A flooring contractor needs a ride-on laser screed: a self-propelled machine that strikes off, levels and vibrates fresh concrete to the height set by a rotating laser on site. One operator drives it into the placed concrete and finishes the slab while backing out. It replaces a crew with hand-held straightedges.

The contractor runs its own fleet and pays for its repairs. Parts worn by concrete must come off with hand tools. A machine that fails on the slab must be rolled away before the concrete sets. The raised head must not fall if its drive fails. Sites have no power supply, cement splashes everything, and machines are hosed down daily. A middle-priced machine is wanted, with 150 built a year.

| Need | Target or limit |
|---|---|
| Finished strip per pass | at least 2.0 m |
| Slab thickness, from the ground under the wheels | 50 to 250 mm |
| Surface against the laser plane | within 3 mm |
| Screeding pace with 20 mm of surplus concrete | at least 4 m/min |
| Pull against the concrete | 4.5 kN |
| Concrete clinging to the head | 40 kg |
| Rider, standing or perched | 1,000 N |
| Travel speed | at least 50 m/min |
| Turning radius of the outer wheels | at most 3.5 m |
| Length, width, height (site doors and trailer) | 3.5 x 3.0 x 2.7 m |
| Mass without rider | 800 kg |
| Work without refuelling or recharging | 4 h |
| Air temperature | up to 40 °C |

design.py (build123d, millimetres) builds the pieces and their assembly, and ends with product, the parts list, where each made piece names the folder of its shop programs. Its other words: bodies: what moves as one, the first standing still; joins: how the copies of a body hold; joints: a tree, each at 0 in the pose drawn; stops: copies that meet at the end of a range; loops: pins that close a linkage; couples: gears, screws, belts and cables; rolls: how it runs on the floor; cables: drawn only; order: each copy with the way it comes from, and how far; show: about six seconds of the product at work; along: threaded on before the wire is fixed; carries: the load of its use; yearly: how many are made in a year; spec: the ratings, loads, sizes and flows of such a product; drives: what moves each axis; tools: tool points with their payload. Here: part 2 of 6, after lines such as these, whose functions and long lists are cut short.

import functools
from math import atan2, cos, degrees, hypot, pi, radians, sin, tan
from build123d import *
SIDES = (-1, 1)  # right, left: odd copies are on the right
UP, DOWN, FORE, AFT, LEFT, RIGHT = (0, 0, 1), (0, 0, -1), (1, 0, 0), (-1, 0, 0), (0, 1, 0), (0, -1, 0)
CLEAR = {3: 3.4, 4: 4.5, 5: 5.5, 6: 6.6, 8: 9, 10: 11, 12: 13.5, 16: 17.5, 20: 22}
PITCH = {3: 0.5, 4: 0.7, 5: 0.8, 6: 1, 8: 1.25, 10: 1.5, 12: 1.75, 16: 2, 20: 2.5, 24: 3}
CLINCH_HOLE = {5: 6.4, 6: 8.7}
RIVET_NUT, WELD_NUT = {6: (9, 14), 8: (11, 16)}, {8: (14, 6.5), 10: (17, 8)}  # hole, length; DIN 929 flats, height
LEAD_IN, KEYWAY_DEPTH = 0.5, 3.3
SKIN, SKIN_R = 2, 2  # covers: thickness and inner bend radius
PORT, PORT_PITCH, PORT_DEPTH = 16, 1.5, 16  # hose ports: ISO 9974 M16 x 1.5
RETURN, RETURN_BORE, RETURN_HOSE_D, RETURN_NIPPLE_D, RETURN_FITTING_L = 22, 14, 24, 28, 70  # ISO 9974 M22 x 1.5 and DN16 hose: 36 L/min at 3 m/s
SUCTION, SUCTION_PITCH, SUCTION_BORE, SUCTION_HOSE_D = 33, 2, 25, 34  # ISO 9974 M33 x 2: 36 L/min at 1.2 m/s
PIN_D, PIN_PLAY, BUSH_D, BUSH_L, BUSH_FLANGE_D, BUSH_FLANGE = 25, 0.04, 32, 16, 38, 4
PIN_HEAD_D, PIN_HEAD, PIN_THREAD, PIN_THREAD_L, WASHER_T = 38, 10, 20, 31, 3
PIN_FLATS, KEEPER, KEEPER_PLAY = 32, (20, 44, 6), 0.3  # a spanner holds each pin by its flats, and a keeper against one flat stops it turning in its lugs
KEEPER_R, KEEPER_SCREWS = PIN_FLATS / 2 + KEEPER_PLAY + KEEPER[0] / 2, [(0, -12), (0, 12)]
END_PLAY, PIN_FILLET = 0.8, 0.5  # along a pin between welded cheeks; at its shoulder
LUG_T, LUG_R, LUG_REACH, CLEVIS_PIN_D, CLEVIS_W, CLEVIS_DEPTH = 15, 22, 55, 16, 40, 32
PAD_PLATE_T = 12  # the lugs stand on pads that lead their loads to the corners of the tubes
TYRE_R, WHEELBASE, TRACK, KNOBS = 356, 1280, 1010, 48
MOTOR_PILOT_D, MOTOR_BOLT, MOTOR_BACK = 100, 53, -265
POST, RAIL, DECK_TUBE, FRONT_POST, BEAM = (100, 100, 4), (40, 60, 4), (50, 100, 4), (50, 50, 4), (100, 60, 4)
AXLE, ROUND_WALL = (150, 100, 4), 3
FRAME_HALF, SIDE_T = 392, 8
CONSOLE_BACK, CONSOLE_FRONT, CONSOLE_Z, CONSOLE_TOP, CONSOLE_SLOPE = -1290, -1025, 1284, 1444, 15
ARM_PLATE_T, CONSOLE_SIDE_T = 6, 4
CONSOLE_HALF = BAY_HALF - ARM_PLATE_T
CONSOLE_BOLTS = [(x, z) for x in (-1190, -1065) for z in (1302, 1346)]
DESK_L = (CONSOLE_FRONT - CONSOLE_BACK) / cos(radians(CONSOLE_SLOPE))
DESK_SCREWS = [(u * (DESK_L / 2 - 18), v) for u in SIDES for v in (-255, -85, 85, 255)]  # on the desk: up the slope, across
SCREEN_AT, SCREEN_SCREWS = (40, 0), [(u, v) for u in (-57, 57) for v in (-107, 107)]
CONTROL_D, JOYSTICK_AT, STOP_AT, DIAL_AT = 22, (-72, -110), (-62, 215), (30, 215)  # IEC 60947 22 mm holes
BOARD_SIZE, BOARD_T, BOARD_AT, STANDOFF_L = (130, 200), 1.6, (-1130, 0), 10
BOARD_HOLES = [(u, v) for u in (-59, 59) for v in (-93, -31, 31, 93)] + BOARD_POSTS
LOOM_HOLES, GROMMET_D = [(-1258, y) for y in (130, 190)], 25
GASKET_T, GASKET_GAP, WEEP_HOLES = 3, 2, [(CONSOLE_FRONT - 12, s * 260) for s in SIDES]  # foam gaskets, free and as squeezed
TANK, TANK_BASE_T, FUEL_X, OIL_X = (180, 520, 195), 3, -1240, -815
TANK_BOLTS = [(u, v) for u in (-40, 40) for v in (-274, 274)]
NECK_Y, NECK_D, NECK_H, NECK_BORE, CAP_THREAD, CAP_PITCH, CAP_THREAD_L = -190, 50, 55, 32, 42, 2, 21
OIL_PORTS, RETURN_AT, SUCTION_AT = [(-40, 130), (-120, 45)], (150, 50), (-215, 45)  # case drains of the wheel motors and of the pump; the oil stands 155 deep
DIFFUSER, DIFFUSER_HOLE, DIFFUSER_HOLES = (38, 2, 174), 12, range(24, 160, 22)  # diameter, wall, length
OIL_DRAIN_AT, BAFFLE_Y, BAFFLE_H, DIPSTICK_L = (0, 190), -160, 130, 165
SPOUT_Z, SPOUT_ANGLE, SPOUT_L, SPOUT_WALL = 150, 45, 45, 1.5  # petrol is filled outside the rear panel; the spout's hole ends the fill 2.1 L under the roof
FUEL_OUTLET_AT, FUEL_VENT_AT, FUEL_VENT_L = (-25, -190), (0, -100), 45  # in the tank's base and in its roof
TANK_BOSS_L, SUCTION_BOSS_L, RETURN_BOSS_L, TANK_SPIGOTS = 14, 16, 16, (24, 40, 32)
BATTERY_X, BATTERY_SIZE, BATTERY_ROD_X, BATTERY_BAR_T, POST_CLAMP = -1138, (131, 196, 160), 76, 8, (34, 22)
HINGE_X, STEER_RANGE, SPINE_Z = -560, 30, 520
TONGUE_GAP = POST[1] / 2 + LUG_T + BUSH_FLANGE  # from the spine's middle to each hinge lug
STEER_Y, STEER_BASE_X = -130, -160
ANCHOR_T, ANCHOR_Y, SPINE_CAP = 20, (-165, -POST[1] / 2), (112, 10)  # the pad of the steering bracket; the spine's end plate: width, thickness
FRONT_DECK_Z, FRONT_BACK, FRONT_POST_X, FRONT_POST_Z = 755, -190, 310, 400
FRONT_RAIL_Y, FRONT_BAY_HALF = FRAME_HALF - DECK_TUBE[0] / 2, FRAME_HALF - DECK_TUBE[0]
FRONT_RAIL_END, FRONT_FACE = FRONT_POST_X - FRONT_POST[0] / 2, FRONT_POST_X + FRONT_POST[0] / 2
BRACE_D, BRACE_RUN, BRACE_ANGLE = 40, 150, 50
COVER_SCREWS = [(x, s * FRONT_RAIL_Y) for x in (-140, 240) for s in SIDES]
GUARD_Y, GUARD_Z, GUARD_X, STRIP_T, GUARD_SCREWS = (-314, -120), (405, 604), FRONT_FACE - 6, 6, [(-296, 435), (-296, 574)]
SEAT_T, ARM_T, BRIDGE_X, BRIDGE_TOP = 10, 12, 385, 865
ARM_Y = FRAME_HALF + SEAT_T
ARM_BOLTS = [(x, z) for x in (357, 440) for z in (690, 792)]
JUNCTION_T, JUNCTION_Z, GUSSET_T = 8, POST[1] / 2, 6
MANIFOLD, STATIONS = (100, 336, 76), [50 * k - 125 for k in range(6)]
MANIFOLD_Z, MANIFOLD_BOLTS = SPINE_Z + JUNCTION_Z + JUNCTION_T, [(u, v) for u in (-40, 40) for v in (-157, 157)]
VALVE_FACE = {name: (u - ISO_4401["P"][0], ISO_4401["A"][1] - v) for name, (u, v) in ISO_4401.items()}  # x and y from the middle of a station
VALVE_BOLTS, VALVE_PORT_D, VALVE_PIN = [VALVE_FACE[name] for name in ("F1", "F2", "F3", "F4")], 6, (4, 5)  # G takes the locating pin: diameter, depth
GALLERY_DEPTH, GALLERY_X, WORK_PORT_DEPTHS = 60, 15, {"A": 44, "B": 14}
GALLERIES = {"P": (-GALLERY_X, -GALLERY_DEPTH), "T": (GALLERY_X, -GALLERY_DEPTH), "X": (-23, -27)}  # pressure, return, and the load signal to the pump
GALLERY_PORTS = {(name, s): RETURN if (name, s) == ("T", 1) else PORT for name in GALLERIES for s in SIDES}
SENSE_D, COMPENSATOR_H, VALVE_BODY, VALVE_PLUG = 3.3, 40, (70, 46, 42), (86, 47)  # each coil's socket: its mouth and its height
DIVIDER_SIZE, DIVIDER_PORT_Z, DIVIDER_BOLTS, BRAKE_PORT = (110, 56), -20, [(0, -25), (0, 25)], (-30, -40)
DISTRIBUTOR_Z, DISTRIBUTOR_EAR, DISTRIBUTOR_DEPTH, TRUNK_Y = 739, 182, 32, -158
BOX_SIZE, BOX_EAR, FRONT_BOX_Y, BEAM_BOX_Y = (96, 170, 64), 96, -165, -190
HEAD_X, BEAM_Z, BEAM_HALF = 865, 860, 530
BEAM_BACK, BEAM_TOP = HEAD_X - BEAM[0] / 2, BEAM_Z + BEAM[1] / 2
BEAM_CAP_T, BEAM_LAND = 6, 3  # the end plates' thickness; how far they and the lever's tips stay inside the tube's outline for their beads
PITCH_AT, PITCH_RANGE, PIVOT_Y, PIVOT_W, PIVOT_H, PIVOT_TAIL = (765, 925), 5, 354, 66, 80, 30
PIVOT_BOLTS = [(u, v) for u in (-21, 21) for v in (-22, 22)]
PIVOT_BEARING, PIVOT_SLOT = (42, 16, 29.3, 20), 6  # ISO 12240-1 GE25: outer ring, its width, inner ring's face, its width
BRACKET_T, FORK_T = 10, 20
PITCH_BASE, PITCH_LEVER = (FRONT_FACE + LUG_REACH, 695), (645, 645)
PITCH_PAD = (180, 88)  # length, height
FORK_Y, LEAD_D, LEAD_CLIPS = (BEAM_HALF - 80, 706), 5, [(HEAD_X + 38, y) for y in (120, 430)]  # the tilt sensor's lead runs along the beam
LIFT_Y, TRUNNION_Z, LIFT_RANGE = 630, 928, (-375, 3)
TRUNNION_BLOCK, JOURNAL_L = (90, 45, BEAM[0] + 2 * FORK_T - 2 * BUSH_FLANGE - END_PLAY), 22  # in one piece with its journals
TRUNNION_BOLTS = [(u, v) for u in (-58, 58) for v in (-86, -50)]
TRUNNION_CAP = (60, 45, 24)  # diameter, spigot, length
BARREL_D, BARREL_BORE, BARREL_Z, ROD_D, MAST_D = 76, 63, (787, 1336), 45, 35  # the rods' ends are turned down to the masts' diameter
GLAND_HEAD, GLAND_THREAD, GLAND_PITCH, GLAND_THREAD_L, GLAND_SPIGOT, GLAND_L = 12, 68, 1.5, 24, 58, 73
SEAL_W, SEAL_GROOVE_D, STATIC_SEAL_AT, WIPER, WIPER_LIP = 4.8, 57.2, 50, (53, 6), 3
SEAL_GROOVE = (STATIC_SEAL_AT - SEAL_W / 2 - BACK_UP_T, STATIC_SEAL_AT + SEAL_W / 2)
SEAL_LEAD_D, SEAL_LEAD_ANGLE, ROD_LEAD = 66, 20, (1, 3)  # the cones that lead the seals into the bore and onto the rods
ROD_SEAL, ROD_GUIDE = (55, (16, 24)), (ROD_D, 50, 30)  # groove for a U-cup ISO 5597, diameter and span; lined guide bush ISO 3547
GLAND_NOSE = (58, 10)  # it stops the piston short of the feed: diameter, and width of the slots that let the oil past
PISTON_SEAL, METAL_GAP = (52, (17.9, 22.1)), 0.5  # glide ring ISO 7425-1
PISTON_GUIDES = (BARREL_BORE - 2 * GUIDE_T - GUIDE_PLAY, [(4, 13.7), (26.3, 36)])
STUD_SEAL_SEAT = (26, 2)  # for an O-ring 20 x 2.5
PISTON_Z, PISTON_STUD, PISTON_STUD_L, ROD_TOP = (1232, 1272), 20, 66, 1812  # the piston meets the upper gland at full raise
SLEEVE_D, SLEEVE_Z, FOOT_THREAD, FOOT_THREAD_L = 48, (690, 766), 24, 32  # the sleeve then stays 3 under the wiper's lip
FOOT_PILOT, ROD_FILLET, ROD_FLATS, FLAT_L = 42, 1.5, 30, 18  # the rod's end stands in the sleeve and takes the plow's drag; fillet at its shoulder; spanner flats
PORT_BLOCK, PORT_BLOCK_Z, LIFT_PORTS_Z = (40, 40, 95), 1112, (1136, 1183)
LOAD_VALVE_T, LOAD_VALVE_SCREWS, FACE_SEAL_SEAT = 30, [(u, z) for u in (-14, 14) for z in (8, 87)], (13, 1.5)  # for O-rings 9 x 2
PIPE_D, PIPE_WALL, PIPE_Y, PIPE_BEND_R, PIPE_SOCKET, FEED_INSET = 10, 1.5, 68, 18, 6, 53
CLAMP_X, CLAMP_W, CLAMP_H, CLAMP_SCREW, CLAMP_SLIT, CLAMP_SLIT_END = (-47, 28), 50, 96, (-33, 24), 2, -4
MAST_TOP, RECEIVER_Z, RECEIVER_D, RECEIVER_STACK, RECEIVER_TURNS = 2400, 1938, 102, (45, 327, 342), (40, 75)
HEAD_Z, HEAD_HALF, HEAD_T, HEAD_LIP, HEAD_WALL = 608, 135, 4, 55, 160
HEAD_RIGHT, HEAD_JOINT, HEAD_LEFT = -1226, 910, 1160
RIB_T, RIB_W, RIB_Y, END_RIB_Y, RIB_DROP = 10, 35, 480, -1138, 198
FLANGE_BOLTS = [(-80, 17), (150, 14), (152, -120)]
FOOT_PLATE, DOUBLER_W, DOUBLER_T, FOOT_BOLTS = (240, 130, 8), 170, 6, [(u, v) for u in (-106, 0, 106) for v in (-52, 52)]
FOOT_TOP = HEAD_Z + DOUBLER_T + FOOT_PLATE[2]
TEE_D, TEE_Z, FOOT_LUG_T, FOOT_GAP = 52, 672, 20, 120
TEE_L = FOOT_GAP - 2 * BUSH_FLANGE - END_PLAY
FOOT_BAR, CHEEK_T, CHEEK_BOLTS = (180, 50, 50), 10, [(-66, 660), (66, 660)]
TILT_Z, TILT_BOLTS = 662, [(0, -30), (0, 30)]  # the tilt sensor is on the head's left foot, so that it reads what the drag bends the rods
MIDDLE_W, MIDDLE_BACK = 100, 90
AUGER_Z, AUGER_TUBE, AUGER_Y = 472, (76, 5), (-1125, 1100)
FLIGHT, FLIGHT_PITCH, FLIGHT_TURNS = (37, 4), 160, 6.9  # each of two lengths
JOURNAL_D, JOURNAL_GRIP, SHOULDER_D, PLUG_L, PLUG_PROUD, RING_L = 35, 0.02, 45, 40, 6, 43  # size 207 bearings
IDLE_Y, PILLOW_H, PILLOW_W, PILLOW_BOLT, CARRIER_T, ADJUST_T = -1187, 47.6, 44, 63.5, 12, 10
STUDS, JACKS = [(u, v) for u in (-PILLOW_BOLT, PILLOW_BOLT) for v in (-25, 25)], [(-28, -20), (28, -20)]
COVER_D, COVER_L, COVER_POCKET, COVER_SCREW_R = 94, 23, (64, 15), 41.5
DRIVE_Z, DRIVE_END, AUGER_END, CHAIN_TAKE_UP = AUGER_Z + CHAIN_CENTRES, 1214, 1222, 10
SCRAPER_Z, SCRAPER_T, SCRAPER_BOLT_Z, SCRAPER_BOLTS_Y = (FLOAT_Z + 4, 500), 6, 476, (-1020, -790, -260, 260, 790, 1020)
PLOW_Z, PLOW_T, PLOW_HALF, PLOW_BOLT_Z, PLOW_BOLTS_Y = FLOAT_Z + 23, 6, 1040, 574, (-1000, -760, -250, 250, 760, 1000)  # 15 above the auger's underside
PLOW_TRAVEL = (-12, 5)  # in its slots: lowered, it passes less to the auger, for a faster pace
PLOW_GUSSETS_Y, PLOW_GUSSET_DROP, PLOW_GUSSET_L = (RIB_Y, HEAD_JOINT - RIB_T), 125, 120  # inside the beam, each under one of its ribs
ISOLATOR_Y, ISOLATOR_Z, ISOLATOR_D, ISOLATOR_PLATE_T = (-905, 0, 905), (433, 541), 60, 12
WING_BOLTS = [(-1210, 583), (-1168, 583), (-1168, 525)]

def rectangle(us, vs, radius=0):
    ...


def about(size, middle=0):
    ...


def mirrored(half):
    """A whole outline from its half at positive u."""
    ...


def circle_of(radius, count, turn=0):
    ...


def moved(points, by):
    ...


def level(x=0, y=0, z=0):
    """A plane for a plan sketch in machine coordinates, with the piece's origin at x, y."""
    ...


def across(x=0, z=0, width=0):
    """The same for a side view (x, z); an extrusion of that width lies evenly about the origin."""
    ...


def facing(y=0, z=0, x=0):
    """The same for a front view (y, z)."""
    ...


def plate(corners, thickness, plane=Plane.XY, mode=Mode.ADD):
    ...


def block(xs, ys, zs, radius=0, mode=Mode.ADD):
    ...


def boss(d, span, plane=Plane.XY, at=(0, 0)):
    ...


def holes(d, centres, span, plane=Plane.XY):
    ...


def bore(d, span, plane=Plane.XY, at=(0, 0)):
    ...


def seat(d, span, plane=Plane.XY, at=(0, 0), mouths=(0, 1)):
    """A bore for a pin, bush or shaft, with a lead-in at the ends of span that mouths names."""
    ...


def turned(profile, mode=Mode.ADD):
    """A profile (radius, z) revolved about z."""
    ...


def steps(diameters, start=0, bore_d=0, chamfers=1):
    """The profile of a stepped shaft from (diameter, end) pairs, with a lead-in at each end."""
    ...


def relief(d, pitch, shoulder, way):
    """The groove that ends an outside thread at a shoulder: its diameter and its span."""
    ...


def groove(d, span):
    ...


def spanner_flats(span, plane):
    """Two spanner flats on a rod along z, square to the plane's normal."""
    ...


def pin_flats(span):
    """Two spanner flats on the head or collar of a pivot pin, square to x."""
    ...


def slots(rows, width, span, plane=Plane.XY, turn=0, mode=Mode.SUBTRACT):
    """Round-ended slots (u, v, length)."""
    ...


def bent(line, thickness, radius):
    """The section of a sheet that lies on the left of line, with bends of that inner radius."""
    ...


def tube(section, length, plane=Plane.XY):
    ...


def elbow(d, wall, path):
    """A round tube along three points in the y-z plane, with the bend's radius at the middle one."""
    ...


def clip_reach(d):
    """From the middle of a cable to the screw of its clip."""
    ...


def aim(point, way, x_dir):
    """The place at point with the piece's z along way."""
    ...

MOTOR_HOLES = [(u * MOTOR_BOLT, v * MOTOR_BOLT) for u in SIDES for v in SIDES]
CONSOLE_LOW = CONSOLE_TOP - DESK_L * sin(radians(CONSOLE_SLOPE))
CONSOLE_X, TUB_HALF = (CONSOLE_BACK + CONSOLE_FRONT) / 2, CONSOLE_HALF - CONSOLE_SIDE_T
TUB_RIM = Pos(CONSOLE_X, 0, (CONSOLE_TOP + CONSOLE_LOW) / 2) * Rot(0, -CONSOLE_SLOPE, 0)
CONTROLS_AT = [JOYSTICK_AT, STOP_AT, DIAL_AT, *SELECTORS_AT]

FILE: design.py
def make_console_tub():
    u, v = 30 * cos(radians(CONSOLE_SLOPE)), 30 * sin(radians(CONSOLE_SLOPE))
    line = [(CONSOLE_BACK + u, CONSOLE_LOW + v), (CONSOLE_BACK, CONSOLE_LOW), (CONSOLE_BACK, CONSOLE_Z), (CONSOLE_FRONT, CONSOLE_Z),
            (CONSOLE_FRONT, CONSOLE_TOP), (CONSOLE_FRONT - u, CONSOLE_TOP - v)]
    with BuildPart() as tub:
        plate(bent(line, SKIN, SKIN_R), 2 * TUB_HALF, across(CONSOLE_X, CONSOLE_Z, 2 * TUB_HALF))
        holes(CLINCH_HOLE[5], DESK_SCREWS, (-SKIN - 1, 0), Plane(Pos(-CONSOLE_X, 0, -CONSOLE_Z) * TUB_RIM))
        holes(4.2, moved(BOARD_HOLES, BOARD_AT), (0, SKIN), level(CONSOLE_X))
        holes(GROMMET_D, LOOM_HOLES, (0, SKIN), level(CONSOLE_X))
        holes(4, WEEP_HOLES, (0, SKIN), level(CONSOLE_X))
    return tub.part


def make_console_side():
    side = across(CONSOLE_X, CONSOLE_Z, CONSOLE_SIDE_T)
    with BuildPart() as wall:
        plate([(CONSOLE_BACK, CONSOLE_Z, 4), (CONSOLE_FRONT, CONSOLE_Z, 4), (CONSOLE_FRONT, CONSOLE_TOP, 4), (CONSOLE_BACK, CONSOLE_LOW, 4)], CONSOLE_SIDE_T, side)
        holes(CLEAR[8], CONSOLE_BOLTS, (0, CONSOLE_SIDE_T), side)
    return wall.part


def make_console_desk():
    span = (0, SKIN)
    with BuildPart() as desk:
        block(about(DESK_L - 4), about(2 * CONSOLE_HALF - 2), span, 4)
        holes(CLEAR[5], DESK_SCREWS, span)
        holes(CONTROL_D + 0.5, CONTROLS_AT, span)
        holes(CLEAR[4], moved(SCREEN_SCREWS, SCREEN_AT), span)
        block(about(102, SCREEN_AT[0]), about(194, SCREEN_AT[1]), span, 2, Mode.SUBTRACT)
    return desk.part


def make_controller_board():
    with BuildPart() as board:
        block(about(BOARD_SIZE[0]), about(BOARD_SIZE[1]), (0, BOARD_T))
        holes(3.2, BOARD_HOLES, (0, BOARD_T))
    return board.part


# Tanks of 17 L for fuel and for oil

TANK_LINE = [(TANK[1] / 2, TANK_BASE_T), (TANK[1] / 2, TANK[2]), (-TANK[1] / 2, TANK[2]), (-TANK[1] / 2, TANK_BASE_T)]
NECK_PROFILE = steps([(NECK_D - 4, 0), (NECK_D, NECK_H - CAP_THREAD_L), (CAP_THREAD, NECK_H)], -SKIN, NECK_BORE)
NECK_RELIEF = relief(CAP_THREAD, CAP_PITCH, NECK_H - CAP_THREAD_L, 1)
TANK_BOSS_PROFILE = steps([(TANK_SPIGOTS[0], 0), (30, TANK_BOSS_L)], -SKIN, PORT, 0.5)
SUCTION_BOSS_PROFILE = steps([(TANK_SPIGOTS[1], 0), (48, SUCTION_BOSS_L)], -SKIN, SUCTION, 0.5)
RETURN_BOSS_PROFILE = steps([(TANK_SPIGOTS[2], 0), (38, RETURN_BOSS_L)], -SKIN, RETURN, 0.5)


def tank_base(outlet_at):
    with BuildPart() as base:
        block(about(TANK[0] + 12), about(TANK[1] + 52), (0, TANK_BASE_T), 8)
        holes(CLEAR[8], TANK_BOLTS, (0, TANK_BASE_T))
        bore(TANK_SPIGOTS[0] + 0.3, (0, TANK_BASE_T), at=outlet_at)
    return base.part


def make_tank_base():
    return tank_base(FUEL_OUTLET_AT)


def make_oil_tank_base():
    return tank_base(OIL_DRAIN_AT)


def make_tank_baffle():
    half = TANK[0] / 2 - SKIN - 1
    with BuildPart() as baffle:
        plate(mirrored([(half - 40, 0), (half, 40), (half, BAFFLE_H, 4)]), SKIN, across(width=SKIN))
    return baffle.part


def make_oil_tank_shell():
    with BuildPart() as shell:
        plate(bent(TANK_LINE, SKIN, SKIN_R), TANK[0] - 2 * SKIN, facing(x=SKIN - TANK[0] / 2))
        bore(NECK_D - 3.7, (TANK[2] - SKIN, TANK[2]), at=(0, NECK_Y))
    return shell.part


def make_tank_shell():
    with BuildPart() as shell:
        add(make_oil_tank_shell())
        bore(TANK_SPIGOTS[0] + 0.3, (TANK[2] - SKIN, TANK[2]), at=FUEL_VENT_AT)
    return shell.part


def make_tank_back():  # also the petrol tank's front, which faces the heat shield and has no opening
    with BuildPart() as wall:
        plate([(u, v, (SKIN + SKIN_R) * (v > TANK_BASE_T)) for u, v in TANK_LINE], SKIN, facing(x=-SKIN / 2))
    return wall.part


def make_fuel_tank_back():
    with BuildPart() as wall:
        add(make_tank_back())
        bore(NECK_D - 10, about(SKIN), Plane.YZ, (0, SPOUT_Z))
    return wall.part


def make_fuel_spout():
    with BuildPart() as spout:
        boss(NECK_D, (-NECK_D, SPOUT_L))
        bore(NECK_D - 2 * SPOUT_WALL, (-NECK_D, SPOUT_L))
        split(bisect_by=Plane((0, 0, 0), z_dir=(-tan(radians(SPOUT_ANGLE)), 0, 1)))
    return spout.part


def make_oil_tank_front():
    with BuildPart() as wall:
        add(make_tank_back())
        holes(TANK_SPIGOTS[0] + 0.3, OIL_PORTS, about(SKIN), Plane.YZ)
        bore(TANK_SPIGOTS[1] + 0.3, about(SKIN), Plane.YZ, SUCTION_AT)
        bore(TANK_SPIGOTS[2] + 0.3, about(SKIN), Plane.YZ, RETURN_AT)
    return wall.part


def make_return_boss():
    with BuildPart() as port:
        turned(RETURN_BOSS_PROFILE)
    return port.part


def make_diffuser():  # the return leaves its holes at 0.4 m/s, 105 under the surface and beyond the baffle
    d, wall, length = DIFFUSER
    with BuildPart() as pipe:
        boss(d, (0, length))
        bore(d - 2 * wall, (0, length))
        holes(DIFFUSER_HOLE, [(0, z) for z in DIFFUSER_HOLES], about(d), Plane.XZ)
    return pipe.part


def make_suction_boss():
    with BuildPart() as port:
        turned(SUCTION_BOSS_PROFILE)
    return port.part


def make_filler_neck():
    with BuildPart() as neck:
        turned(NECK_PROFILE)
        groove(*NECK_RELIEF)
    return neck.part


def make_tank_boss():
    with BuildPart() as port:
        turned(TANK_BOSS_PROFILE)
    return port.part


def make_battery_tray():
    with BuildPart() as tray:
        block(about(2 * BATTERY_ROD_X + 24), about(BATTERY_SIZE[1] + 30), (0, 8), 10)
        block(about(BATTERY_SIZE[0] + 0.6), about(BATTERY_SIZE[1] + 0.6), (0, 8), 4, Mode.SUBTRACT)
        for s in SIDES:
            block(about(22, s * (BATTERY_ROD_X - 7)), about(12), (0, 8), 3, Mode.SUBTRACT)
    return tray.part


def make_battery_bar():
    with BuildPart() as bar:
        block(about(2 * BATTERY_ROD_X + 24), about(30), (0, BATTERY_BAR_T), 6)
        holes(6, [(s * BATTERY_ROD_X, 0) for s in SIDES], (0, BATTERY_BAR_T))
    return bar.part


# Pins

def bolt_pin(grip):
    """The profile of a pivot pin with a head under z = 0 and a thread for its nut."""
    return steps([(PIN_HEAD_D, 0), (PIN_D - PIN_PLAY, grip), (PIN_THREAD, grip + PIN_THREAD_L)], -PIN_HEAD)


def turned_pin(profile):
    """A pin whose shank runs into its head or collar with a fillet."""
    head = max(r for r, z in profile)
    turned([(r, z, PIN_FILLET * (r < head - 2 and r > 0 and (head, z) in profile)) for r, z in profile])


def pin_relief(grip):
    return relief(PIN_THREAD, PITCH[PIN_THREAD], grip, 1)


KING_GRIP, FOOT_GRIP = 2 * (TONGUE_GAP + LUG_T) + END_PLAY, FOOT_GAP + 2 * FOOT_LUG_T
PITCH_COLLAR, PITCH_GRIP = ARM_Y - PIVOT_Y - PIVOT_W / 2 - (PIVOT_BEARING[3] - PIVOT_BEARING[1]) / 2 - 0.2, ARM_T - 1
PITCH_PIN_PROFILE = steps([(PIN_D - PIN_PLAY, -PITCH_COLLAR), (PIN_HEAD_D, 0), (PIN_D - PIN_PLAY, PITCH_GRIP), (PIN_THREAD, ARM_T + PIN_THREAD_L)], -PITCH_COLLAR - PIVOT_W - 8)
CLIP_GROOVE = (12, (CLEVIS_W + 0.2, CLEVIS_W + 1.55))  # DIN 6799
CLEVIS_PIN_PROFILE = steps([(24, 0), (CLEVIS_PIN_D - 0.05, CLEVIS_W + 6)], -5)


def make_king_pin():
    with BuildPart() as pin:
        turned_pin(bolt_pin(KING_GRIP))
        groove(*pin_relief(KING_GRIP))
        pin_flats((-PIN_HEAD, 0))
    return pin.part


def make_foot_pin():
    with BuildPart() as pin:
        turned_pin(bolt_pin(FOOT_GRIP))
        groove(*pin_relief(FOOT_GRIP))
        pin_flats((-PIN_HEAD, 0))
    return pin.part


def make_pitch_pin():
    with BuildPart() as pin:
        turned_pin(PITCH_PIN_PROFILE)
        groove(*pin_relief(PITCH_GRIP))
        pin_flats((-PITCH_COLLAR, 0))
    return pin.part


def make_pin_keeper():
    w, length, thickness = KEEPER
    with BuildPart() as keeper:
        block(about(w), about(length), (0, thickness), 3)
        holes(CLEAR[6], KEEPER_SCREWS, (0, thickness))
    return keeper.part


def make_clevis_pin():
    with BuildPart() as pin:
        turned_pin(CLEVIS_PIN_PROFILE)
        groove(*CLIP_GROOVE)
    return pin.part


# Front frame

FRONT_RAIL_L, SPINE_BACK = FRONT_RAIL_END - FRONT_BACK, HINGE_X + 70
SPINE_L, BRACE_L = -AXLE[0] / 2 - SPINE_BACK, BRACE_RUN / cos(radians(BRACE_ANGLE))
FRONT_RAIL_Z = FRONT_DECK_Z - DECK_TUBE[1] / 2
BRIDGE = (DECK_TUBE[1], DECK_TUBE[0], DECK_TUBE[2])
BRACE_TOP = (FRONT_RAIL_END - BRACE_RUN, FRONT_DECK_Z - DECK_TUBE[1])


def make_front_rail():
    with BuildPart() as rail:
        tube(DECK_TUBE, FRONT_RAIL_L, Plane.YZ)
        for x, y in COVER_SCREWS[::2]:
            seat(RIVET_NUT[6][0], (DECK_TUBE[1] / 2 - DECK_TUBE[2], DECK_TUBE[1] / 2), at=(x - FRONT_BACK, 0), mouths=[1])
    return rail.part


def make_front_cross_tube():
    with BuildPart() as rail:
        tube(DECK_TUBE, 2 * FRONT_BAY_HALF, across(width=2 * FRONT_BAY_HALF))
        holes(4, [(s * DISTRIBUTOR_EAR, DISTRIBUTOR_Z - FRONT_RAIL_Z) for s in SIDES], (DECK_TUBE[0] / 2 - DECK_TUBE[2], DECK_TUBE[0] / 2), Plane.YZ)
    return rail.part


def make_front_post():
    with BuildPart() as post:
        tube(FRONT_POST, FRONT_DECK_Z - FRONT_POST_Z)
    return post.part


def make_brace():
    slope = tan(radians(BRACE_ANGLE))
    with BuildPart() as brace:
        boss(BRACE_D, (-BRACE_D, BRACE_L + BRACE_D))
        bore(BRACE_D - 2 * ROUND_WALL, (-BRACE_D, BRACE_L + BRACE_D))
        split(bisect_by=Plane((0, 0, 0), z_dir=(-1 / slope, 0, 1)))
        split(bisect_by=Plane((0, 0, BRACE_L), z_dir=(-slope, 0, -1)))
    return brace.part


def make_axle_tube():
    with BuildPart() as axle:
        tube(AXLE, 2 * FRAME_HALF, across(width=2 * FRAME_HALF))
        holes(CLEAR[8], MANIFOLD_BOLTS, (AXLE[1] / 2 - AXLE[2], AXLE[1] / 2))
        holes(CLEAR[8], DIVIDER_BOLTS, (-AXLE[1] / 2, AXLE[2] - AXLE[1] / 2))
    return axle.part


def make_axle_gusset():  # a pair boxes each front motor in, from the axle tube's sides down past the motor's bolts
    low, high = about(AXLE[1] - 4 * AXLE[2], SPINE_Z)
    with BuildPart() as gusset:
        plate([(0, TYRE_R - 62), (0, high), (-190, high, 8), (-190, low, 8), (-40, TYRE_R - 62, 12)], GUSSET_T, facing(0, SPINE_Z, -GUSSET_T / 2))
    return gusset.part


def make_spine():
    with BuildPart() as spine:
        tube(POST, SPINE_L, Plane.YZ)
    return spine.part


def make_spine_cap():  # it holds the spine square between the tongues
    with BuildPart() as cap:
        plate(rectangle(about(SPINE_CAP[0]), about(POST[1]), 4), SPINE_CAP[1], facing(x=-SPINE_CAP[1]))
        bore(10, (-SPINE_CAP[1], 0), Plane.YZ)  # vent
    return cap.part


def make_junction_plate():
    half = [(60, 172, 4), (-105, 172, 4), (-200, 38, 10)]
    with BuildPart() as gusset:
        plate([*half, *[(x, -y, r) for x, y, r in half[::-1]]], JUNCTION_T)
        holes(8, MANIFOLD_BOLTS + DIVIDER_BOLTS, (0, JUNCTION_T))
    return gusset.part


def make_hinge_tongue():
    with BuildPart() as tongue:
        plate([(-38, -38, 34), (160, -38, 6), (160, 38, 6), (-38, 38, 34)], LUG_T)
        seat(BUSH_D, (0, LUG_T))
    return tongue.part


def make_steering_bracket():
    with BuildPart() as bracket:
        root = -AXLE[0] / 2 - ANCHOR_T - STEER_BASE_X
        plate([(root, 50), (-LUG_R, 19, 15), (-LUG_R, -LUG_R, 15), (root, -28)], LUG_T, level(z=-LUG_T / 2))
        seat(CLEVIS_PIN_D, about(LUG_T))
    return bracket.part


def make_anchor_pad():  # it spans the junction plates in line with the steering cylinder
    with BuildPart() as pad:
        plate(rectangle(ANCHOR_Y, about(2 * JUNCTION_Z), 2), ANCHOR_T, facing(STEER_Y, x=-ANCHOR_T))
    return pad.part


def make_pitch_pad():  # welded along both corners of the cross tube
    with BuildPart() as pad:
        plate(rectangle(about(PITCH_PAD[0]), about(PITCH_PAD[1]), 12), PAD_PLATE_T, facing())
    return pad.part


def make_motor_plate():
    side = across(0, 0, SIDE_T)
    with BuildPart() as wall:
        plate(mirrored([(92, -75, 12), (110, 90, 20), (110, 350, 8)]), SIDE_T, side)
        bore(MOTOR_PILOT_D + 0.4, (0, SIDE_T), side)
        holes(CLEAR[12], MOTOR_HOLES, (0, SIDE_T), side)
    return wall.part


def make_splash_plate():
    with BuildPart() as guard:
        plate([(150, 440, 6), (FRONT_POST_X, 440, 6), (FRONT_POST_X, 645, 6), (FRONT_RAIL_END - 8, 645, 3), (FRONT_RAIL_END - 8, 680, 6), (120, 680, 6), (120, 520, 20)],
              3, across(FRONT_POST_X, FRONT_DECK_Z, 3))
    return guard.part


def make_guard_strip():
    front = facing(*GUARD_SCREWS[0], -STRIP_T)
    with BuildPart() as strip:
        plate(rectangle((-FRONT_BAY_HALF, GUARD_SCREWS[0][0] + 16), (GUARD_Z[0] + 8, GUARD_Z[1] - 8), 2), STRIP_T, front)
        holes(6, GUARD_SCREWS, (0, STRIP_T), front)
    return strip.part


def make_front_guard():
    front = facing(*GUARD_SCREWS[0])
    with BuildPart() as guard:
        plate(rectangle(GUARD_Y, GUARD_Z, 10), SKIN, front)
        holes(CLEAR[6], GUARD_SCREWS, (0, SKIN), front)
    return guard.part


def make_arm_seat():
    side = across(*ARM_BOLTS[0], SEAT_T)
    with BuildPart() as pad:
        plate([(FRONT_RAIL_END + 8, 610, 8), (FRONT_FACE + 10, 610, 8), (475, 660, 10), (475, BRIDGE_TOP + 6, 8), (FRONT_FACE - 12, BRIDGE_TOP + 6, 8), (FRONT_RAIL_END + 8, 770, 8)], SEAT_T, side)
        holes(CLEAR[16], ARM_BOLTS, (0, SEAT_T), side)
    return pad.part


def make_bridge():
    with BuildPart() as bridge:
        tube(BRIDGE, 2 * FRAME_HALF, across(width=2 * FRAME_HALF))
        holes(4, [(0, FRONT_BOX_Y + s * BOX_EAR) for s in SIDES], (BRIDGE[1] / 2 - BRIDGE[2], BRIDGE[1] / 2))
    return bridge.part


def make_deck_cover():
    with BuildPart() as cover:
        plate([(FRONT_BACK, -FRAME_HALF, 4), (272, -FRAME_HALF, 4), (272, -80, 4), (120, -80, 20), (120, 150, 20), (272, 150, 4), (272, FRAME_HALF, 4), (FRONT_BACK, FRAME_HALF, 4)], SKIN)
        holes(CLEAR[6], COVER_SCREWS, (0, SKIN))
    return cover.part


def make_support_arm():
    side, span = across(*PITCH_AT, ARM_T), (0, ARM_T)
    with BuildPart() as arm:
        plate([(328, 660, 12), (690, 660, 40), (797, 880, 30), (797, 975, 35), (470, BRIDGE_TOP, 60), (328, BRIDGE_TOP, 12)], ARM_T, side)
        plate([(520, 735, 22), (660, 735, 22), (735, 895, 16), (520, 822, 22)], ARM_T, side, Mode.SUBTRACT)
        holes(CLEAR[16], ARM_BOLTS, span, side)
        seat(PIN_D, span, side, PITCH_AT)
    return arm.part


def at_stations(point):
    return moved([(0, y) for y in STATIONS], point)


def make_manifold():
    w, length, h = MANIFOLD
    with BuildPart() as body:
        block(about(w), about(length), (-h, 0))
        holes(CLEAR[8], MANIFOLD_BOLTS, (-h, 0))
        holes(5, [at for bolt in VALVE_BOLTS for at in at_stations(bolt)], (-12, 0))
        holes(VALVE_PIN[0], at_stations(VALVE_FACE["G"]), (-VALVE_PIN[1], 0))
        holes(PORT - PORT_PITCH, GALLERIES.values(), about(length), Plane.XZ)
        for (name, s), d in GALLERY_PORTS.items():
            bore(d, about(PORT_DEPTH, -s * (length - PORT_DEPTH) / 2), Plane.XZ, GALLERIES[name])
        holes(SENSE_D, at_stations(VALVE_FACE["X"]), (GALLERIES["X"][1], 0))
        for name in "PT":
            drop = Vector(GALLERIES[name][0], 0, GALLERIES[name][1])
            holes(VALVE_PORT_D, [(y, 0) for x, y in at_stations(VALVE_FACE[name])], (-2, drop.length), Plane((0, 0, 0), LEFT, drop))
        for name, depth in WORK_PORT_DEPTHS.items():
            ports = [(y, -depth) for y in STATIONS]
            holes(VALVE_PORT_D, at_stations(VALVE_FACE[name]), (-depth - 1, 0))
            holes(7, ports, (VALVE_FACE[name][0] - 4, w / 2), Plane.YZ)
            holes(PORT, ports, (w / 2 - PORT_DEPTH, w / 2), Plane.YZ)
    return body.part


# Cross beam

PIVOT_FACE = BEAM_BACK - BRACKET_T - PITCH_AT[0]
CAP_PROFILE = steps([(TRUNNION_CAP[1], BRACKET_T), (TRUNNION_CAP[0], TRUNNION_CAP[2] + 2)])
CAP_BORE_DEPTH = TRUNNION_CAP[2] - 4
LEAD_SCREWS = moved(LEAD_CLIPS, (-HEAD_X - clip_reach(LEAD_D), 0))


def make_cross_beam():
    length = 2 * (BEAM_HALF - BEAM_CAP_T)
    with BuildPart() as beam:
        tube(BEAM, length, across(width=length))
        holes(4, [(0, BEAM_BOX_Y + s * BOX_EAR) for s in SIDES] + LEAD_SCREWS, (BEAM[1] / 2 - BEAM[2], BEAM[1] / 2))
    return beam.part

def make_beam_cap():  # it holds the beam square between the fork bars
    with BuildPart() as cap:
        plate(rectangle(about(BEAM[0] - 2 * BEAM_LAND), about(BEAM[1] - 2 * BEAM_LAND), 2 * BEAM[2] - BEAM_LAND), BEAM_CAP_T, across(width=BEAM_CAP_T))
    return cap.part


def make_fork_bar():
    front = facing(LIFT_Y, BEAM_Z, -FORK_T / 2)
    with BuildPart() as bar:
        plate(rectangle(FORK_Y, about(BEAM[1], BEAM_Z), 4), FORK_T, front)
        plate(rectangle(about(86, LIFT_Y), about(20, BEAM_TOP), 6), FORK_T, front, Mode.SUBTRACT)  # the trunnion block swings here when one lift runs alone
        holes(12, moved(TRUNNION_BOLTS, (LIFT_Y, TRUNNION_Z)), (0, FORK_T), front)
        bore(4, (LIFT_Y - FORK_Y[1], LIFT_Y - FORK_Y[1] + 9), Plane.XZ)  # for the clip that the tilt sensor's coil hangs from
    return bar.part


def make_trunnion_plate():
    with BuildPart() as cheek:
        plate(mirrored([(76, -102, 8), (76, -38, 14), (28, 38, 24)]), BRACKET_T)
        holes(CLEAR[12], TRUNNION_BOLTS, (0, BRACKET_T))
        bore(TRUNNION_CAP[1] + 0.3, (0, BRACKET_T))
    return cheek.part


def make_trunnion_cap():
    with BuildPart() as cap:
        turned(CAP_PROFILE)
        seat(BUSH_D, (0, CAP_BORE_DEPTH), mouths=[0])
    return cap.part


def make_pivot_plate():
    front = facing(0, 0, -BRACKET_T)
    with BuildPart() as bracket:
        plate(rectangle(about(PIVOT_W + 14), (BEAM_Z - 18 - PITCH_AT[1], PIVOT_H / 2 + 3), 6), BRACKET_T, front)
        slots([(u, v, CLEAR[10] + PIVOT_SLOT) for u, v in PIVOT_BOLTS], CLEAR[10], (0, BRACKET_T), front)  # each block slides up to its pin's collar
    return bracket.part


def make_pivot_gusset():
    with BuildPart() as gusset:
        plate([(0, 8), (8, 0), (82, 0), (82, 8), (10, 72), (0, 72)], SIDE_T, across(width=SIDE_T))
    return gusset.part


def make_pivot_block():
    side = across(width=PIVOT_W)
    with BuildPart() as bearing:
        plate([(-PIVOT_TAIL, -PIVOT_H / 2), (PIVOT_FACE, -PIVOT_H / 2), (PIVOT_FACE, PIVOT_H / 2), (-PIVOT_TAIL, PIVOT_H / 2)], PIVOT_W, side)
        bore(PIVOT_BEARING[0] - 8, (0, PIVOT_W), side)
        seat(PIVOT_BEARING[0], (0, PIVOT_BEARING[1]), side, mouths=[0])
        holes(10, PIVOT_BOLTS, (PIVOT_FACE - 20, PIVOT_FACE), Plane.YZ)
    return bearing.part


def make_pitch_lever():
    side, (x, z), low = across(*PITCH_LEVER, LUG_T), PITCH_LEVER, BEAM_Z - BEAM[1] / 2
    top, front = BEAM_TOP - BEAM_LAND, BEAM_BACK + BEAM[0] - BEAM_LAND
    with BuildPart() as lever:
        plate([(front, top), (BEAM_BACK - 25, top, 10), (x - 31, z + 2, 18), (x + 2, z - 31, 18), (front, low - 20, 10)], LUG_T, side)
        plate(rectangle(about(BEAM[0], HEAD_X), about(BEAM[1], BEAM_Z), 2 * BEAM[2]), LUG_T, side, Mode.SUBTRACT)  # its tips bear on the tube's corners
        seat(CLEVIS_PIN_D, (0, LUG_T), side, PITCH_LEVER)
    return lever.part


# Lift cylinders

BARREL_L, FEEDS_Z = BARREL_Z[1] - BARREL_Z[0], (BARREL_Z[0] + FEED_INSET, BARREL_Z[1] - FEED_INSET)
PIPE_SEAT_R, SLIDE_D, SOCKET_L = BARREL_D / 2 - 3, BARREL_BORE - 0.1, GLAND_THREAD_L + 4
GLAND_PROFILE = steps([(BARREL_D, GLAND_HEAD), (GLAND_THREAD, GLAND_HEAD + GLAND_THREAD_L), (SLIDE_D, GLAND_SPIGOT), (GLAND_NOSE[0], GLAND_L)])
PISTON_L, LOWER_ROD_L, UPPER_ROD_L = PISTON_Z[1] - PISTON_Z[0], PISTON_Z[0] - SLEEVE_Z[1], ROD_TOP - PISTON_Z[1]
PISTON_D = BARREL_BORE - METAL_GAP
PISTON_PROFILE = steps([(PISTON_D, PISTON_L)])
LOWER_ROD_PROFILE = steps([(FOOT_THREAD, -FOOT_PILOT), (MAST_D, 0), (ROD_D, LOWER_ROD_L), (PISTON_STUD, LOWER_ROD_L + PISTON_STUD_L)], -FOOT_PILOT - FOOT_THREAD_L, chamfers=1.5)
LOWER_ROD_PROFILE[4:7] = [(MAST_D / 2 - ROD_LEAD[0], -FOOT_PILOT), (MAST_D / 2, ROD_LEAD[1] - FOOT_PILOT), (MAST_D / 2, 0, ROD_FILLET),
                          (ROD_D / 2 - ROD_LEAD[0], 0), (ROD_D / 2, ROD_LEAD[1])]
FOOT_RELIEF, GLAND_RELIEF = relief(FOOT_THREAD, PITCH[FOOT_THREAD], -FOOT_PILOT, -1), relief(GLAND_THREAD, GLAND_PITCH, GLAND_HEAD, 1)
ROD_STEP = UPPER_ROD_L - CLAMP_H / 2  # the mast clamp stands on this shoulder
UPPER_ROD_PROFILE = steps([(ROD_D, ROD_STEP), (MAST_D, UPPER_ROD_L)])
UPPER_ROD_PROFILE[3:4] = [(ROD_D / 2, ROD_STEP - ROD_LEAD[1]), (ROD_D / 2 - ROD_LEAD[0], ROD_STEP)]
SEAL_LEAD_L = (SEAL_LEAD_D - BARREL_BORE) / 2 / tan(radians(SEAL_LEAD_ANGLE))
BARREL_MOUTH = [(0, 0), (GLAND_THREAD / 2, 0), (GLAND_THREAD / 2, SOCKET_L), (SEAL_LEAD_D / 2, SOCKET_L), (BARREL_BORE / 2, SOCKET_L + SEAL_LEAD_L)]
LOWER_FLATS, UPPER_FLATS = about(FLAT_L, -FOOT_PILOT / 2), about(FLAT_L, UPPER_ROD_L - CLAMP_H / 4)  # inside the sleeve and the mast clamp
SLEEVE_L, SOCKET_SPARE = SLEEVE_Z[1] - SLEEVE_Z[0], 10
SLEEVE_PROFILE = [(0, 0), (SLEEVE_D / 2 - 7, 0), (SLEEVE_D / 2, 7), (SLEEVE_D / 2, SLEEVE_L - 1), (SLEEVE_D / 2 - 1, SLEEVE_L), (0, SLEEVE_L)]
TEE_PROFILE, TEE_FLAT = steps([(TEE_D, TEE_L / 2)], -TEE_L / 2), SLEEVE_D + 4
COLLAR_BORE, PILOT_BORE, PIPE_BORE = BARREL_D + 0.2, MAST_D + 0.06, PIPE_D + 0.1
PIPE_RUNS = (PORT_BLOCK_Z + PIPE_SOCKET - FEEDS_Z[0], FEEDS_Z[1] - PORT_BLOCK_Z - PORT_BLOCK[2] + PIPE_SOCKET)
GLAND_BORE, PISTON_BORE, SPANNER_HOLES = ROD_D + METAL_GAP, PISTON_STUD + 0.05, circle_of(32, 2)
ROD_SOCKET_L, PILOT_FLOOR, GUIDE_FLOOR = PISTON_STUD_L - PISTON_L + SOCKET_SPARE, SLEEVE_L - FOOT_PILOT - METAL_GAP, GLAND_SPIGOT - ROD_GUIDE[2]
JOURNAL_PROFILE = steps([(PIN_D - PIN_PLAY, TRUNNION_BLOCK[2] / 2 + JOURNAL_L)], -TRUNNION_BLOCK[2] / 2 - JOURNAL_L)
BLOCK_FACE, BLOCK_PORTS = BARREL_D / 2 + PORT_BLOCK[1], [(0, z - PORT_BLOCK_Z) for z in LIFT_PORTS_Z]


def make_barrel():
    with BuildPart() as barrel:
        boss(BARREL_D, (0, BARREL_L))
        turned([*BARREL_MOUTH, *[(r, BARREL_L - z) for r, z in BARREL_MOUTH[::-1]]], Mode.SUBTRACT)
        feeds = [(0, z - BARREL_Z[0]) for z in FEEDS_Z]
        holes(PIPE_BORE, feeds, (-BARREL_D, -PIPE_SEAT_R), Plane.XZ)
        with Locations(*[aim((0, PIPE_SEAT_R, z), RIGHT, FORE) for x, z in feeds]):
            Cone(PIPE_BORE / 2, 0, 0.3 * PIPE_BORE, align=(Align.CENTER, Align.CENTER, Align.MIN), mode=Mode.SUBTRACT)
        holes(6, feeds, (-BARREL_D, 0), Plane.XZ)
    return barrel.part


def make_gland():
    with BuildPart() as gland:
        turned(GLAND_PROFILE)
        seat(GLAND_BORE, (WIPER[1], GUIDE_FLOOR), mouths=[0])
        seat(ROD_GUIDE[1], (GUIDE_FLOOR, GLAND_SPIGOT), mouths=[1])
        bore(ROD_GUIDE[1] + 2 * LEAD_IN, (GLAND_SPIGOT, GLAND_L))
        for u, v in ((GLAND_NOSE[1], BARREL_BORE), (BARREL_BORE, GLAND_NOSE[1])):
            block(about(u), about(v), (GLAND_SPIGOT, GLAND_L), mode=Mode.SUBTRACT)
        seat(WIPER[0], (0, WIPER[1]), mouths=[0])
        bore(*ROD_SEAL)
        groove(SEAL_GROOVE_D, SEAL_GROOVE)
        groove(*GLAND_RELIEF)
        holes(6, SPANNER_HOLES, (0, 6))
    return gland.part


def make_piston():
    with BuildPart() as piston:
        turned(PISTON_PROFILE)
        seat(PISTON_BORE, (STUD_SEAL_SEAT[1], PISTON_L))
        bore(STUD_SEAL_SEAT[0], (0, STUD_SEAL_SEAT[1]))
        groove(*PISTON_SEAL)
        for span in PISTON_GUIDES[1]:
            groove(PISTON_GUIDES[0], span)
    return piston.part


def make_lower_rod():
    with BuildPart() as rod:
        turned(LOWER_ROD_PROFILE)
        groove(*FOOT_RELIEF)
        spanner_flats(LOWER_FLATS, Plane.XZ)
    return rod.part


def make_upper_rod():
    with BuildPart() as rod:
        turned(UPPER_ROD_PROFILE)
        bore(PISTON_STUD, (0, ROD_SOCKET_L))
        spanner_flats(UPPER_FLATS, Plane.YZ)
    return rod.part


def make_trunnion_block():  # z runs along its journals
    depth, h, w = TRUNNION_BLOCK
    with BuildPart() as collar:
        block(about(depth), about(h), about(w))
        turned(JOURNAL_PROFILE)
        fillet([edge for edge in collar.edges().filter_by(GeomType.CIRCLE) if abs(edge.arc_center.Z) < w / 2 + 1], PIN_FILLET)
        seat(COLLAR_BORE, about(h), Plane.XZ)
    return collar.part


def make_port_block():
    w, depth, h = PORT_BLOCK
    pipe = (0, PIPE_Y)
    with BuildPart() as body:
        block(about(w), (BARREL_D / 2, BLOCK_FACE), (0, h))
        holes(7, BLOCK_PORTS, (-BLOCK_FACE, 4 - PIPE_Y), Plane.XZ)
        holes(6, LOAD_VALVE_SCREWS, (-BLOCK_FACE, 16 - BLOCK_FACE), Plane.XZ)
        bore(6, (0, BLOCK_PORTS[0][1] + 1), at=pipe)
        bore(6, (BLOCK_PORTS[1][1] - 1, h), at=pipe)
        bore(PIPE_BORE, (0, PIPE_SOCKET), at=pipe)
        bore(PIPE_BORE, (h - PIPE_SOCKET, h), at=pipe)
    return body.part


def make_lower_pipe():
    with BuildPart() as pipe:
        elbow(PIPE_D, PIPE_WALL, [(PIPE_SEAT_R, 0), (PIPE_Y, 0, PIPE_BEND_R), (PIPE_Y, PIPE_RUNS[0])])
    return pipe.part


def make_upper_pipe():
    with BuildPart() as pipe:
        elbow(PIPE_D, PIPE_WALL, [(PIPE_SEAT_R, 0), (PIPE_Y, 0, PIPE_BEND_R), (PIPE_Y, -PIPE_RUNS[1])])
    return pipe.part


def make_foot_sleeve():
    with BuildPart() as sleeve:
        turned(SLEEVE_PROFILE)
        seat(PILOT_BORE, (PILOT_FLOOR, SLEEVE_L), mouths=[])
        sink = ROD_FILLET + LEAD_IN  # clears the fillet at the rod's shoulder
        turned([(0, SLEEVE_L - sink), (PILOT_BORE / 2, SLEEVE_L - sink), (PILOT_BORE / 2 + sink, SLEEVE_L), (0, SLEEVE_L)], Mode.SUBTRACT)
        bore(FOOT_THREAD, (0, PILOT_FLOOR))
    return sleeve.part


def make_foot_tee():
    with BuildPart() as tee:
        turned(TEE_PROFILE)
        seat(BUSH_D, about(TEE_L))
        block(about(TEE_D), (SLEEVE_Z[0] - TEE_Z, TEE_D), about(TEE_FLAT), mode=Mode.SUBTRACT)
    return tee.part


def make_foot_bar():
    length, w, h = FOOT_BAR
    with BuildPart() as bar:
        block(about(length), about(w), (-h, 0))
        holes(CLEAR[16], CHEEK_BOLTS, (0, w), across(0, SLEEVE_Z[0], w))
    return bar.part


def make_foot_gusset():  # it backs a lug, under the pin
    with BuildPart() as gusset:
        plate([(0, 0), (28, 0), (28, 6), (8, 26), (0, 26)], CHEEK_T, across(width=CHEEK_T))
    return gusset.part


def make_foot_plate():
    with BuildPart() as base:
        block(about(FOOT_PLATE[0]), about(FOOT_PLATE[1]), (-FOOT_PLATE[2], 0), 6)
        holes(CLEAR[10], FOOT_BOLTS, (-FOOT_PLATE[2], 0))
    return base.part


def make_foot_lug():
    front = facing(0, TEE_Z, -FOOT_LUG_T / 2)
    with BuildPart() as lug:
        plate(mirrored([(40, FOOT_TOP), (40, TEE_Z + 40, 22)]), FOOT_LUG_T, front)
        seat(PIN_D, (0, FOOT_LUG_T), front, (0, TEE_Z))
        holes(6, [(v, TEE_Z + KEEPER_R) for u, v in KEEPER_SCREWS], (0, 16), front)
    return lug.part


def make_foot_cheek():
    side = across(0, FOOT_TOP, CHEEK_T)
    with BuildPart() as cheek:
        plate(mirrored([(98, FOOT_TOP), (98, 678, 22), (40, 696, 30)]), CHEEK_T, side)
        holes(CLEAR[16], CHEEK_BOLTS, (0, CHEEK_T), side)
        holes(4, [(v, TILT_Z) for u, v in TILT_BOLTS], (0, 8), side)
    return cheek.part


def make_mast_clamp():
    screws = [(CLAMP_SCREW[0], s * CLAMP_SCREW[1]) for s in SIDES]
    with BuildPart() as clamp:
        block(CLAMP_X, about(CLAMP_W), about(CLAMP_H))
        seat(MAST_D, about(CLAMP_H))
        holes(CLEAR[8], screws, (0, CLAMP_W / 2), Plane.XZ)
        holes(8, screws, (-CLAMP_W / 2, 0), Plane.XZ)
        block((CLAMP_X[0], 0), about(CLAMP_SLIT), about(CLAMP_H), mode=Mode.SUBTRACT)
        block((CLAMP_X[0], CLAMP_SLIT_END), about(CLAMP_W), about(CLAMP_SLIT), mode=Mode.SUBTRACT)
    return clamp.part


def make_mast():
    with BuildPart() as mast:
        boss(MAST_D, (0, MAST_TOP - ROD_TOP))
        bore(MAST_D - 2 * ROUND_WALL, (0, MAST_TOP - ROD_TOP))
    return mast.part


# Head

HEAD_LINE = [(HEAD_HALF, -HEAD_WALL), (HEAD_HALF, 0), (-HEAD_HALF, 0), (-HEAD_HALF, -HEAD_LIP)]
HEAD_R, HEAD_FRONT = 5, HEAD_X + HEAD_HALF
TUBE_BORE, TUBE_L = AUGER_TUBE[0] - 2 * AUGER_TUBE[1], AUGER_Y[1] - AUGER_Y[0]
FLIGHT_R = (AUGER_TUBE[0] + FLIGHT[0]) / 2 + 0.02
IDLE_SEAT, DRIVE_SEAT = AUGER_Y[0] - IDLE_Y - RING_L / 2, HEAD_LEFT - 1 - RING_L - AUGER_Y[1]  # shoulders, from the tube's ends
DRIVE_STUB_L = AUGER_END - AUGER_Y[1]
IDLE_STUB_PROFILE = steps([(TUBE_BORE - 0.3, PLUG_PROUD), (SHOULDER_D, IDLE_SEAT), (JOURNAL_D + JOURNAL_GRIP, IDLE_SEAT + RING_L + 4)], -PLUG_L)
DRIVE_STUB_PROFILE = steps([(TUBE_BORE - 0.3, PLUG_PROUD), (SHOULDER_D, DRIVE_SEAT), (JOURNAL_D + JOURNAL_GRIP, DRIVE_STUB_L)], -PLUG_L)
COVER_PROFILE, COVER_SCREWS_AT = steps([(COVER_D, COVER_L)]), circle_of(COVER_SCREW_R, 3, 20)


def head_section(ys):
    """A length of the head's beam, with the bolt holes of scraper and plow."""
    plate(bent(HEAD_LINE, HEAD_T, HEAD_R), ys[1] - ys[0], Plane((0, ys[1] - sum(ys) / 2, 0), FORE, RIGHT))
    holes(CLEAR[10], [(y, SCRAPER_BOLT_Z) for y in SCRAPER_BOLTS_Y if ys[0] < y < ys[1]], (0, HEAD_HALF), facing(sum(ys) / 2, HEAD_Z))
    holes(CLEAR[10], [(y, PLOW_BOLT_Z) for y in PLOW_BOLTS_Y if ys[0] < y < ys[1]], (-HEAD_HALF, 0), facing(sum(ys) / 2, HEAD_Z))


def make_centre_section():
    with BuildPart() as beam:
        head_section(about(2 * HEAD_JOINT))
        holes(CLEAR[10], [p for s in SIDES for p in moved(FOOT_BOLTS, (0, s * LIFT_Y))], (-HEAD_T, 0))
    return beam.part


def make_right_section():
    middle = (HEAD_RIGHT - HEAD_JOINT) / 2
    with BuildPart() as beam:
        head_section((HEAD_RIGHT, -HEAD_JOINT))
        holes(CLEAR[12], moved(STUDS + JACKS, (0, IDLE_Y)), (-HEAD_T, 0), level(0, middle))
        holes(CLEAR[10], WING_BOLTS, (0, HEAD_HALF), facing(middle, HEAD_Z))
    return beam.part


def make_left_section():
    with BuildPart() as beam:
        head_section((HEAD_JOINT, HEAD_LEFT))
    return beam.part


def make_end_cap():
    with BuildPart() as cap:
        plate([(u, max(v, -HEAD_LIP), 2 if v else HEAD_R + HEAD_T) for u, v in HEAD_LINE], HEAD_T, across(width=HEAD_T))
    return cap.part


def rib(back):
    """A flange that stands on the beam's top from back, and runs down its front."""
    out = HEAD_HALF + RIB_W
    plate([(back, 0), (HEAD_HALF, 0, HEAD_R + HEAD_T), (HEAD_HALF, -RIB_DROP, 4), (out, -RIB_DROP, 4), (out, RIB_W - 2, 16), (back, RIB_W - 2, 16)], RIB_T, across(width=RIB_T))


def make_head_flange():
    with BuildPart() as flange_plate:
        rib(-100)
        holes(CLEAR[8], FLANGE_BOLTS, about(RIB_T), Plane.XZ)
    return flange_plate.part


def make_end_rib():
    with BuildPart() as stiffener:
        rib(88)
    return stiffener.part


def make_isolator_plate():
    front = facing(0, HEAD_Z, -ISOLATOR_PLATE_T)
    with BuildPart() as pad:
        plate(rectangle(about(ISOLATOR_D), (ISOLATOR_Z[0] - 22, ISOLATOR_Z[1] + 30), 8), ISOLATOR_PLATE_T, front)
        holes(10, [(0, z) for z in ISOLATOR_Z], (0, ISOLATOR_PLATE_T), front)
    return pad.part


def make_foot_doubler():
    out = HEAD_HALF + DOUBLER_T
    with BuildPart() as doubler:
        plate(bent([(out, 20 - HEAD_WALL), (out, DOUBLER_T), (8 - HEAD_HALF, DOUBLER_T)], DOUBLER_T, HEAD_R + HEAD_T), DOUBLER_W, across(width=DOUBLER_W))
        holes(CLEAR[10], FOOT_BOLTS, (0, DOUBLER_T))
    return doubler.part


def make_middle_doubler():
    out = HEAD_HALF + DOUBLER_T
    with BuildPart() as doubler:
        plate(bent([(out, 20 - HEAD_WALL), (out, DOUBLER_T), (MIDDLE_BACK, DOUBLER_T)], DOUBLER_T, HEAD_R + HEAD_T), MIDDLE_W, across(width=MIDDLE_W))
    return doubler.part


def make_isolator_web():
    with BuildPart() as web:
        plate(rectangle((HEAD_HALF + DOUBLER_T, HEAD_HALF + RIB_W), (-RIB_DROP, -36), 2), RIB_T, across(width=RIB_T))
    return web.part


def make_plow():
    with BuildPart() as plow:
        plate(bent([(-36, PLOW_Z), (0, PLOW_Z + 54), (0, HEAD_Z - 4)], PLOW_T, 20), 2 * PLOW_HALF, across(0, HEAD_Z, 2 * PLOW_HALF))
        slots([(y, PLOW_BOLT_Z - sum(PLOW_TRAVEL) / 2, CLEAR[10] + PLOW_TRAVEL[1] - PLOW_TRAVEL[0]) for y in PLOW_BOLTS_Y], CLEAR[10], (0, PLOW_T), facing(0, HEAD_Z, -PLOW_T), 90)
    return plow.part


def make_plow_gusset():  # it backs the plow below the lip, and leads the drag into the rib above
    back, lip, tip, snipe = -HEAD_HALF, HEAD_T - HEAD_HALF, PLOW_GUSSET_L - HEAD_HALF, HEAD_R + 3
    with BuildPart() as gusset:
        plate([(back, -PLOW_GUSSET_DROP, 2), (back + 16, -PLOW_GUSSET_DROP, 6), (back + 50, -52, 30), (tip, -14, 6), (tip, -HEAD_T), (lip + snipe, -HEAD_T),
               (lip, -HEAD_T - snipe), (lip, -HEAD_LIP - 2), (back, -HEAD_LIP - 15)], RIB_T, across(width=RIB_T))
    return gusset.part
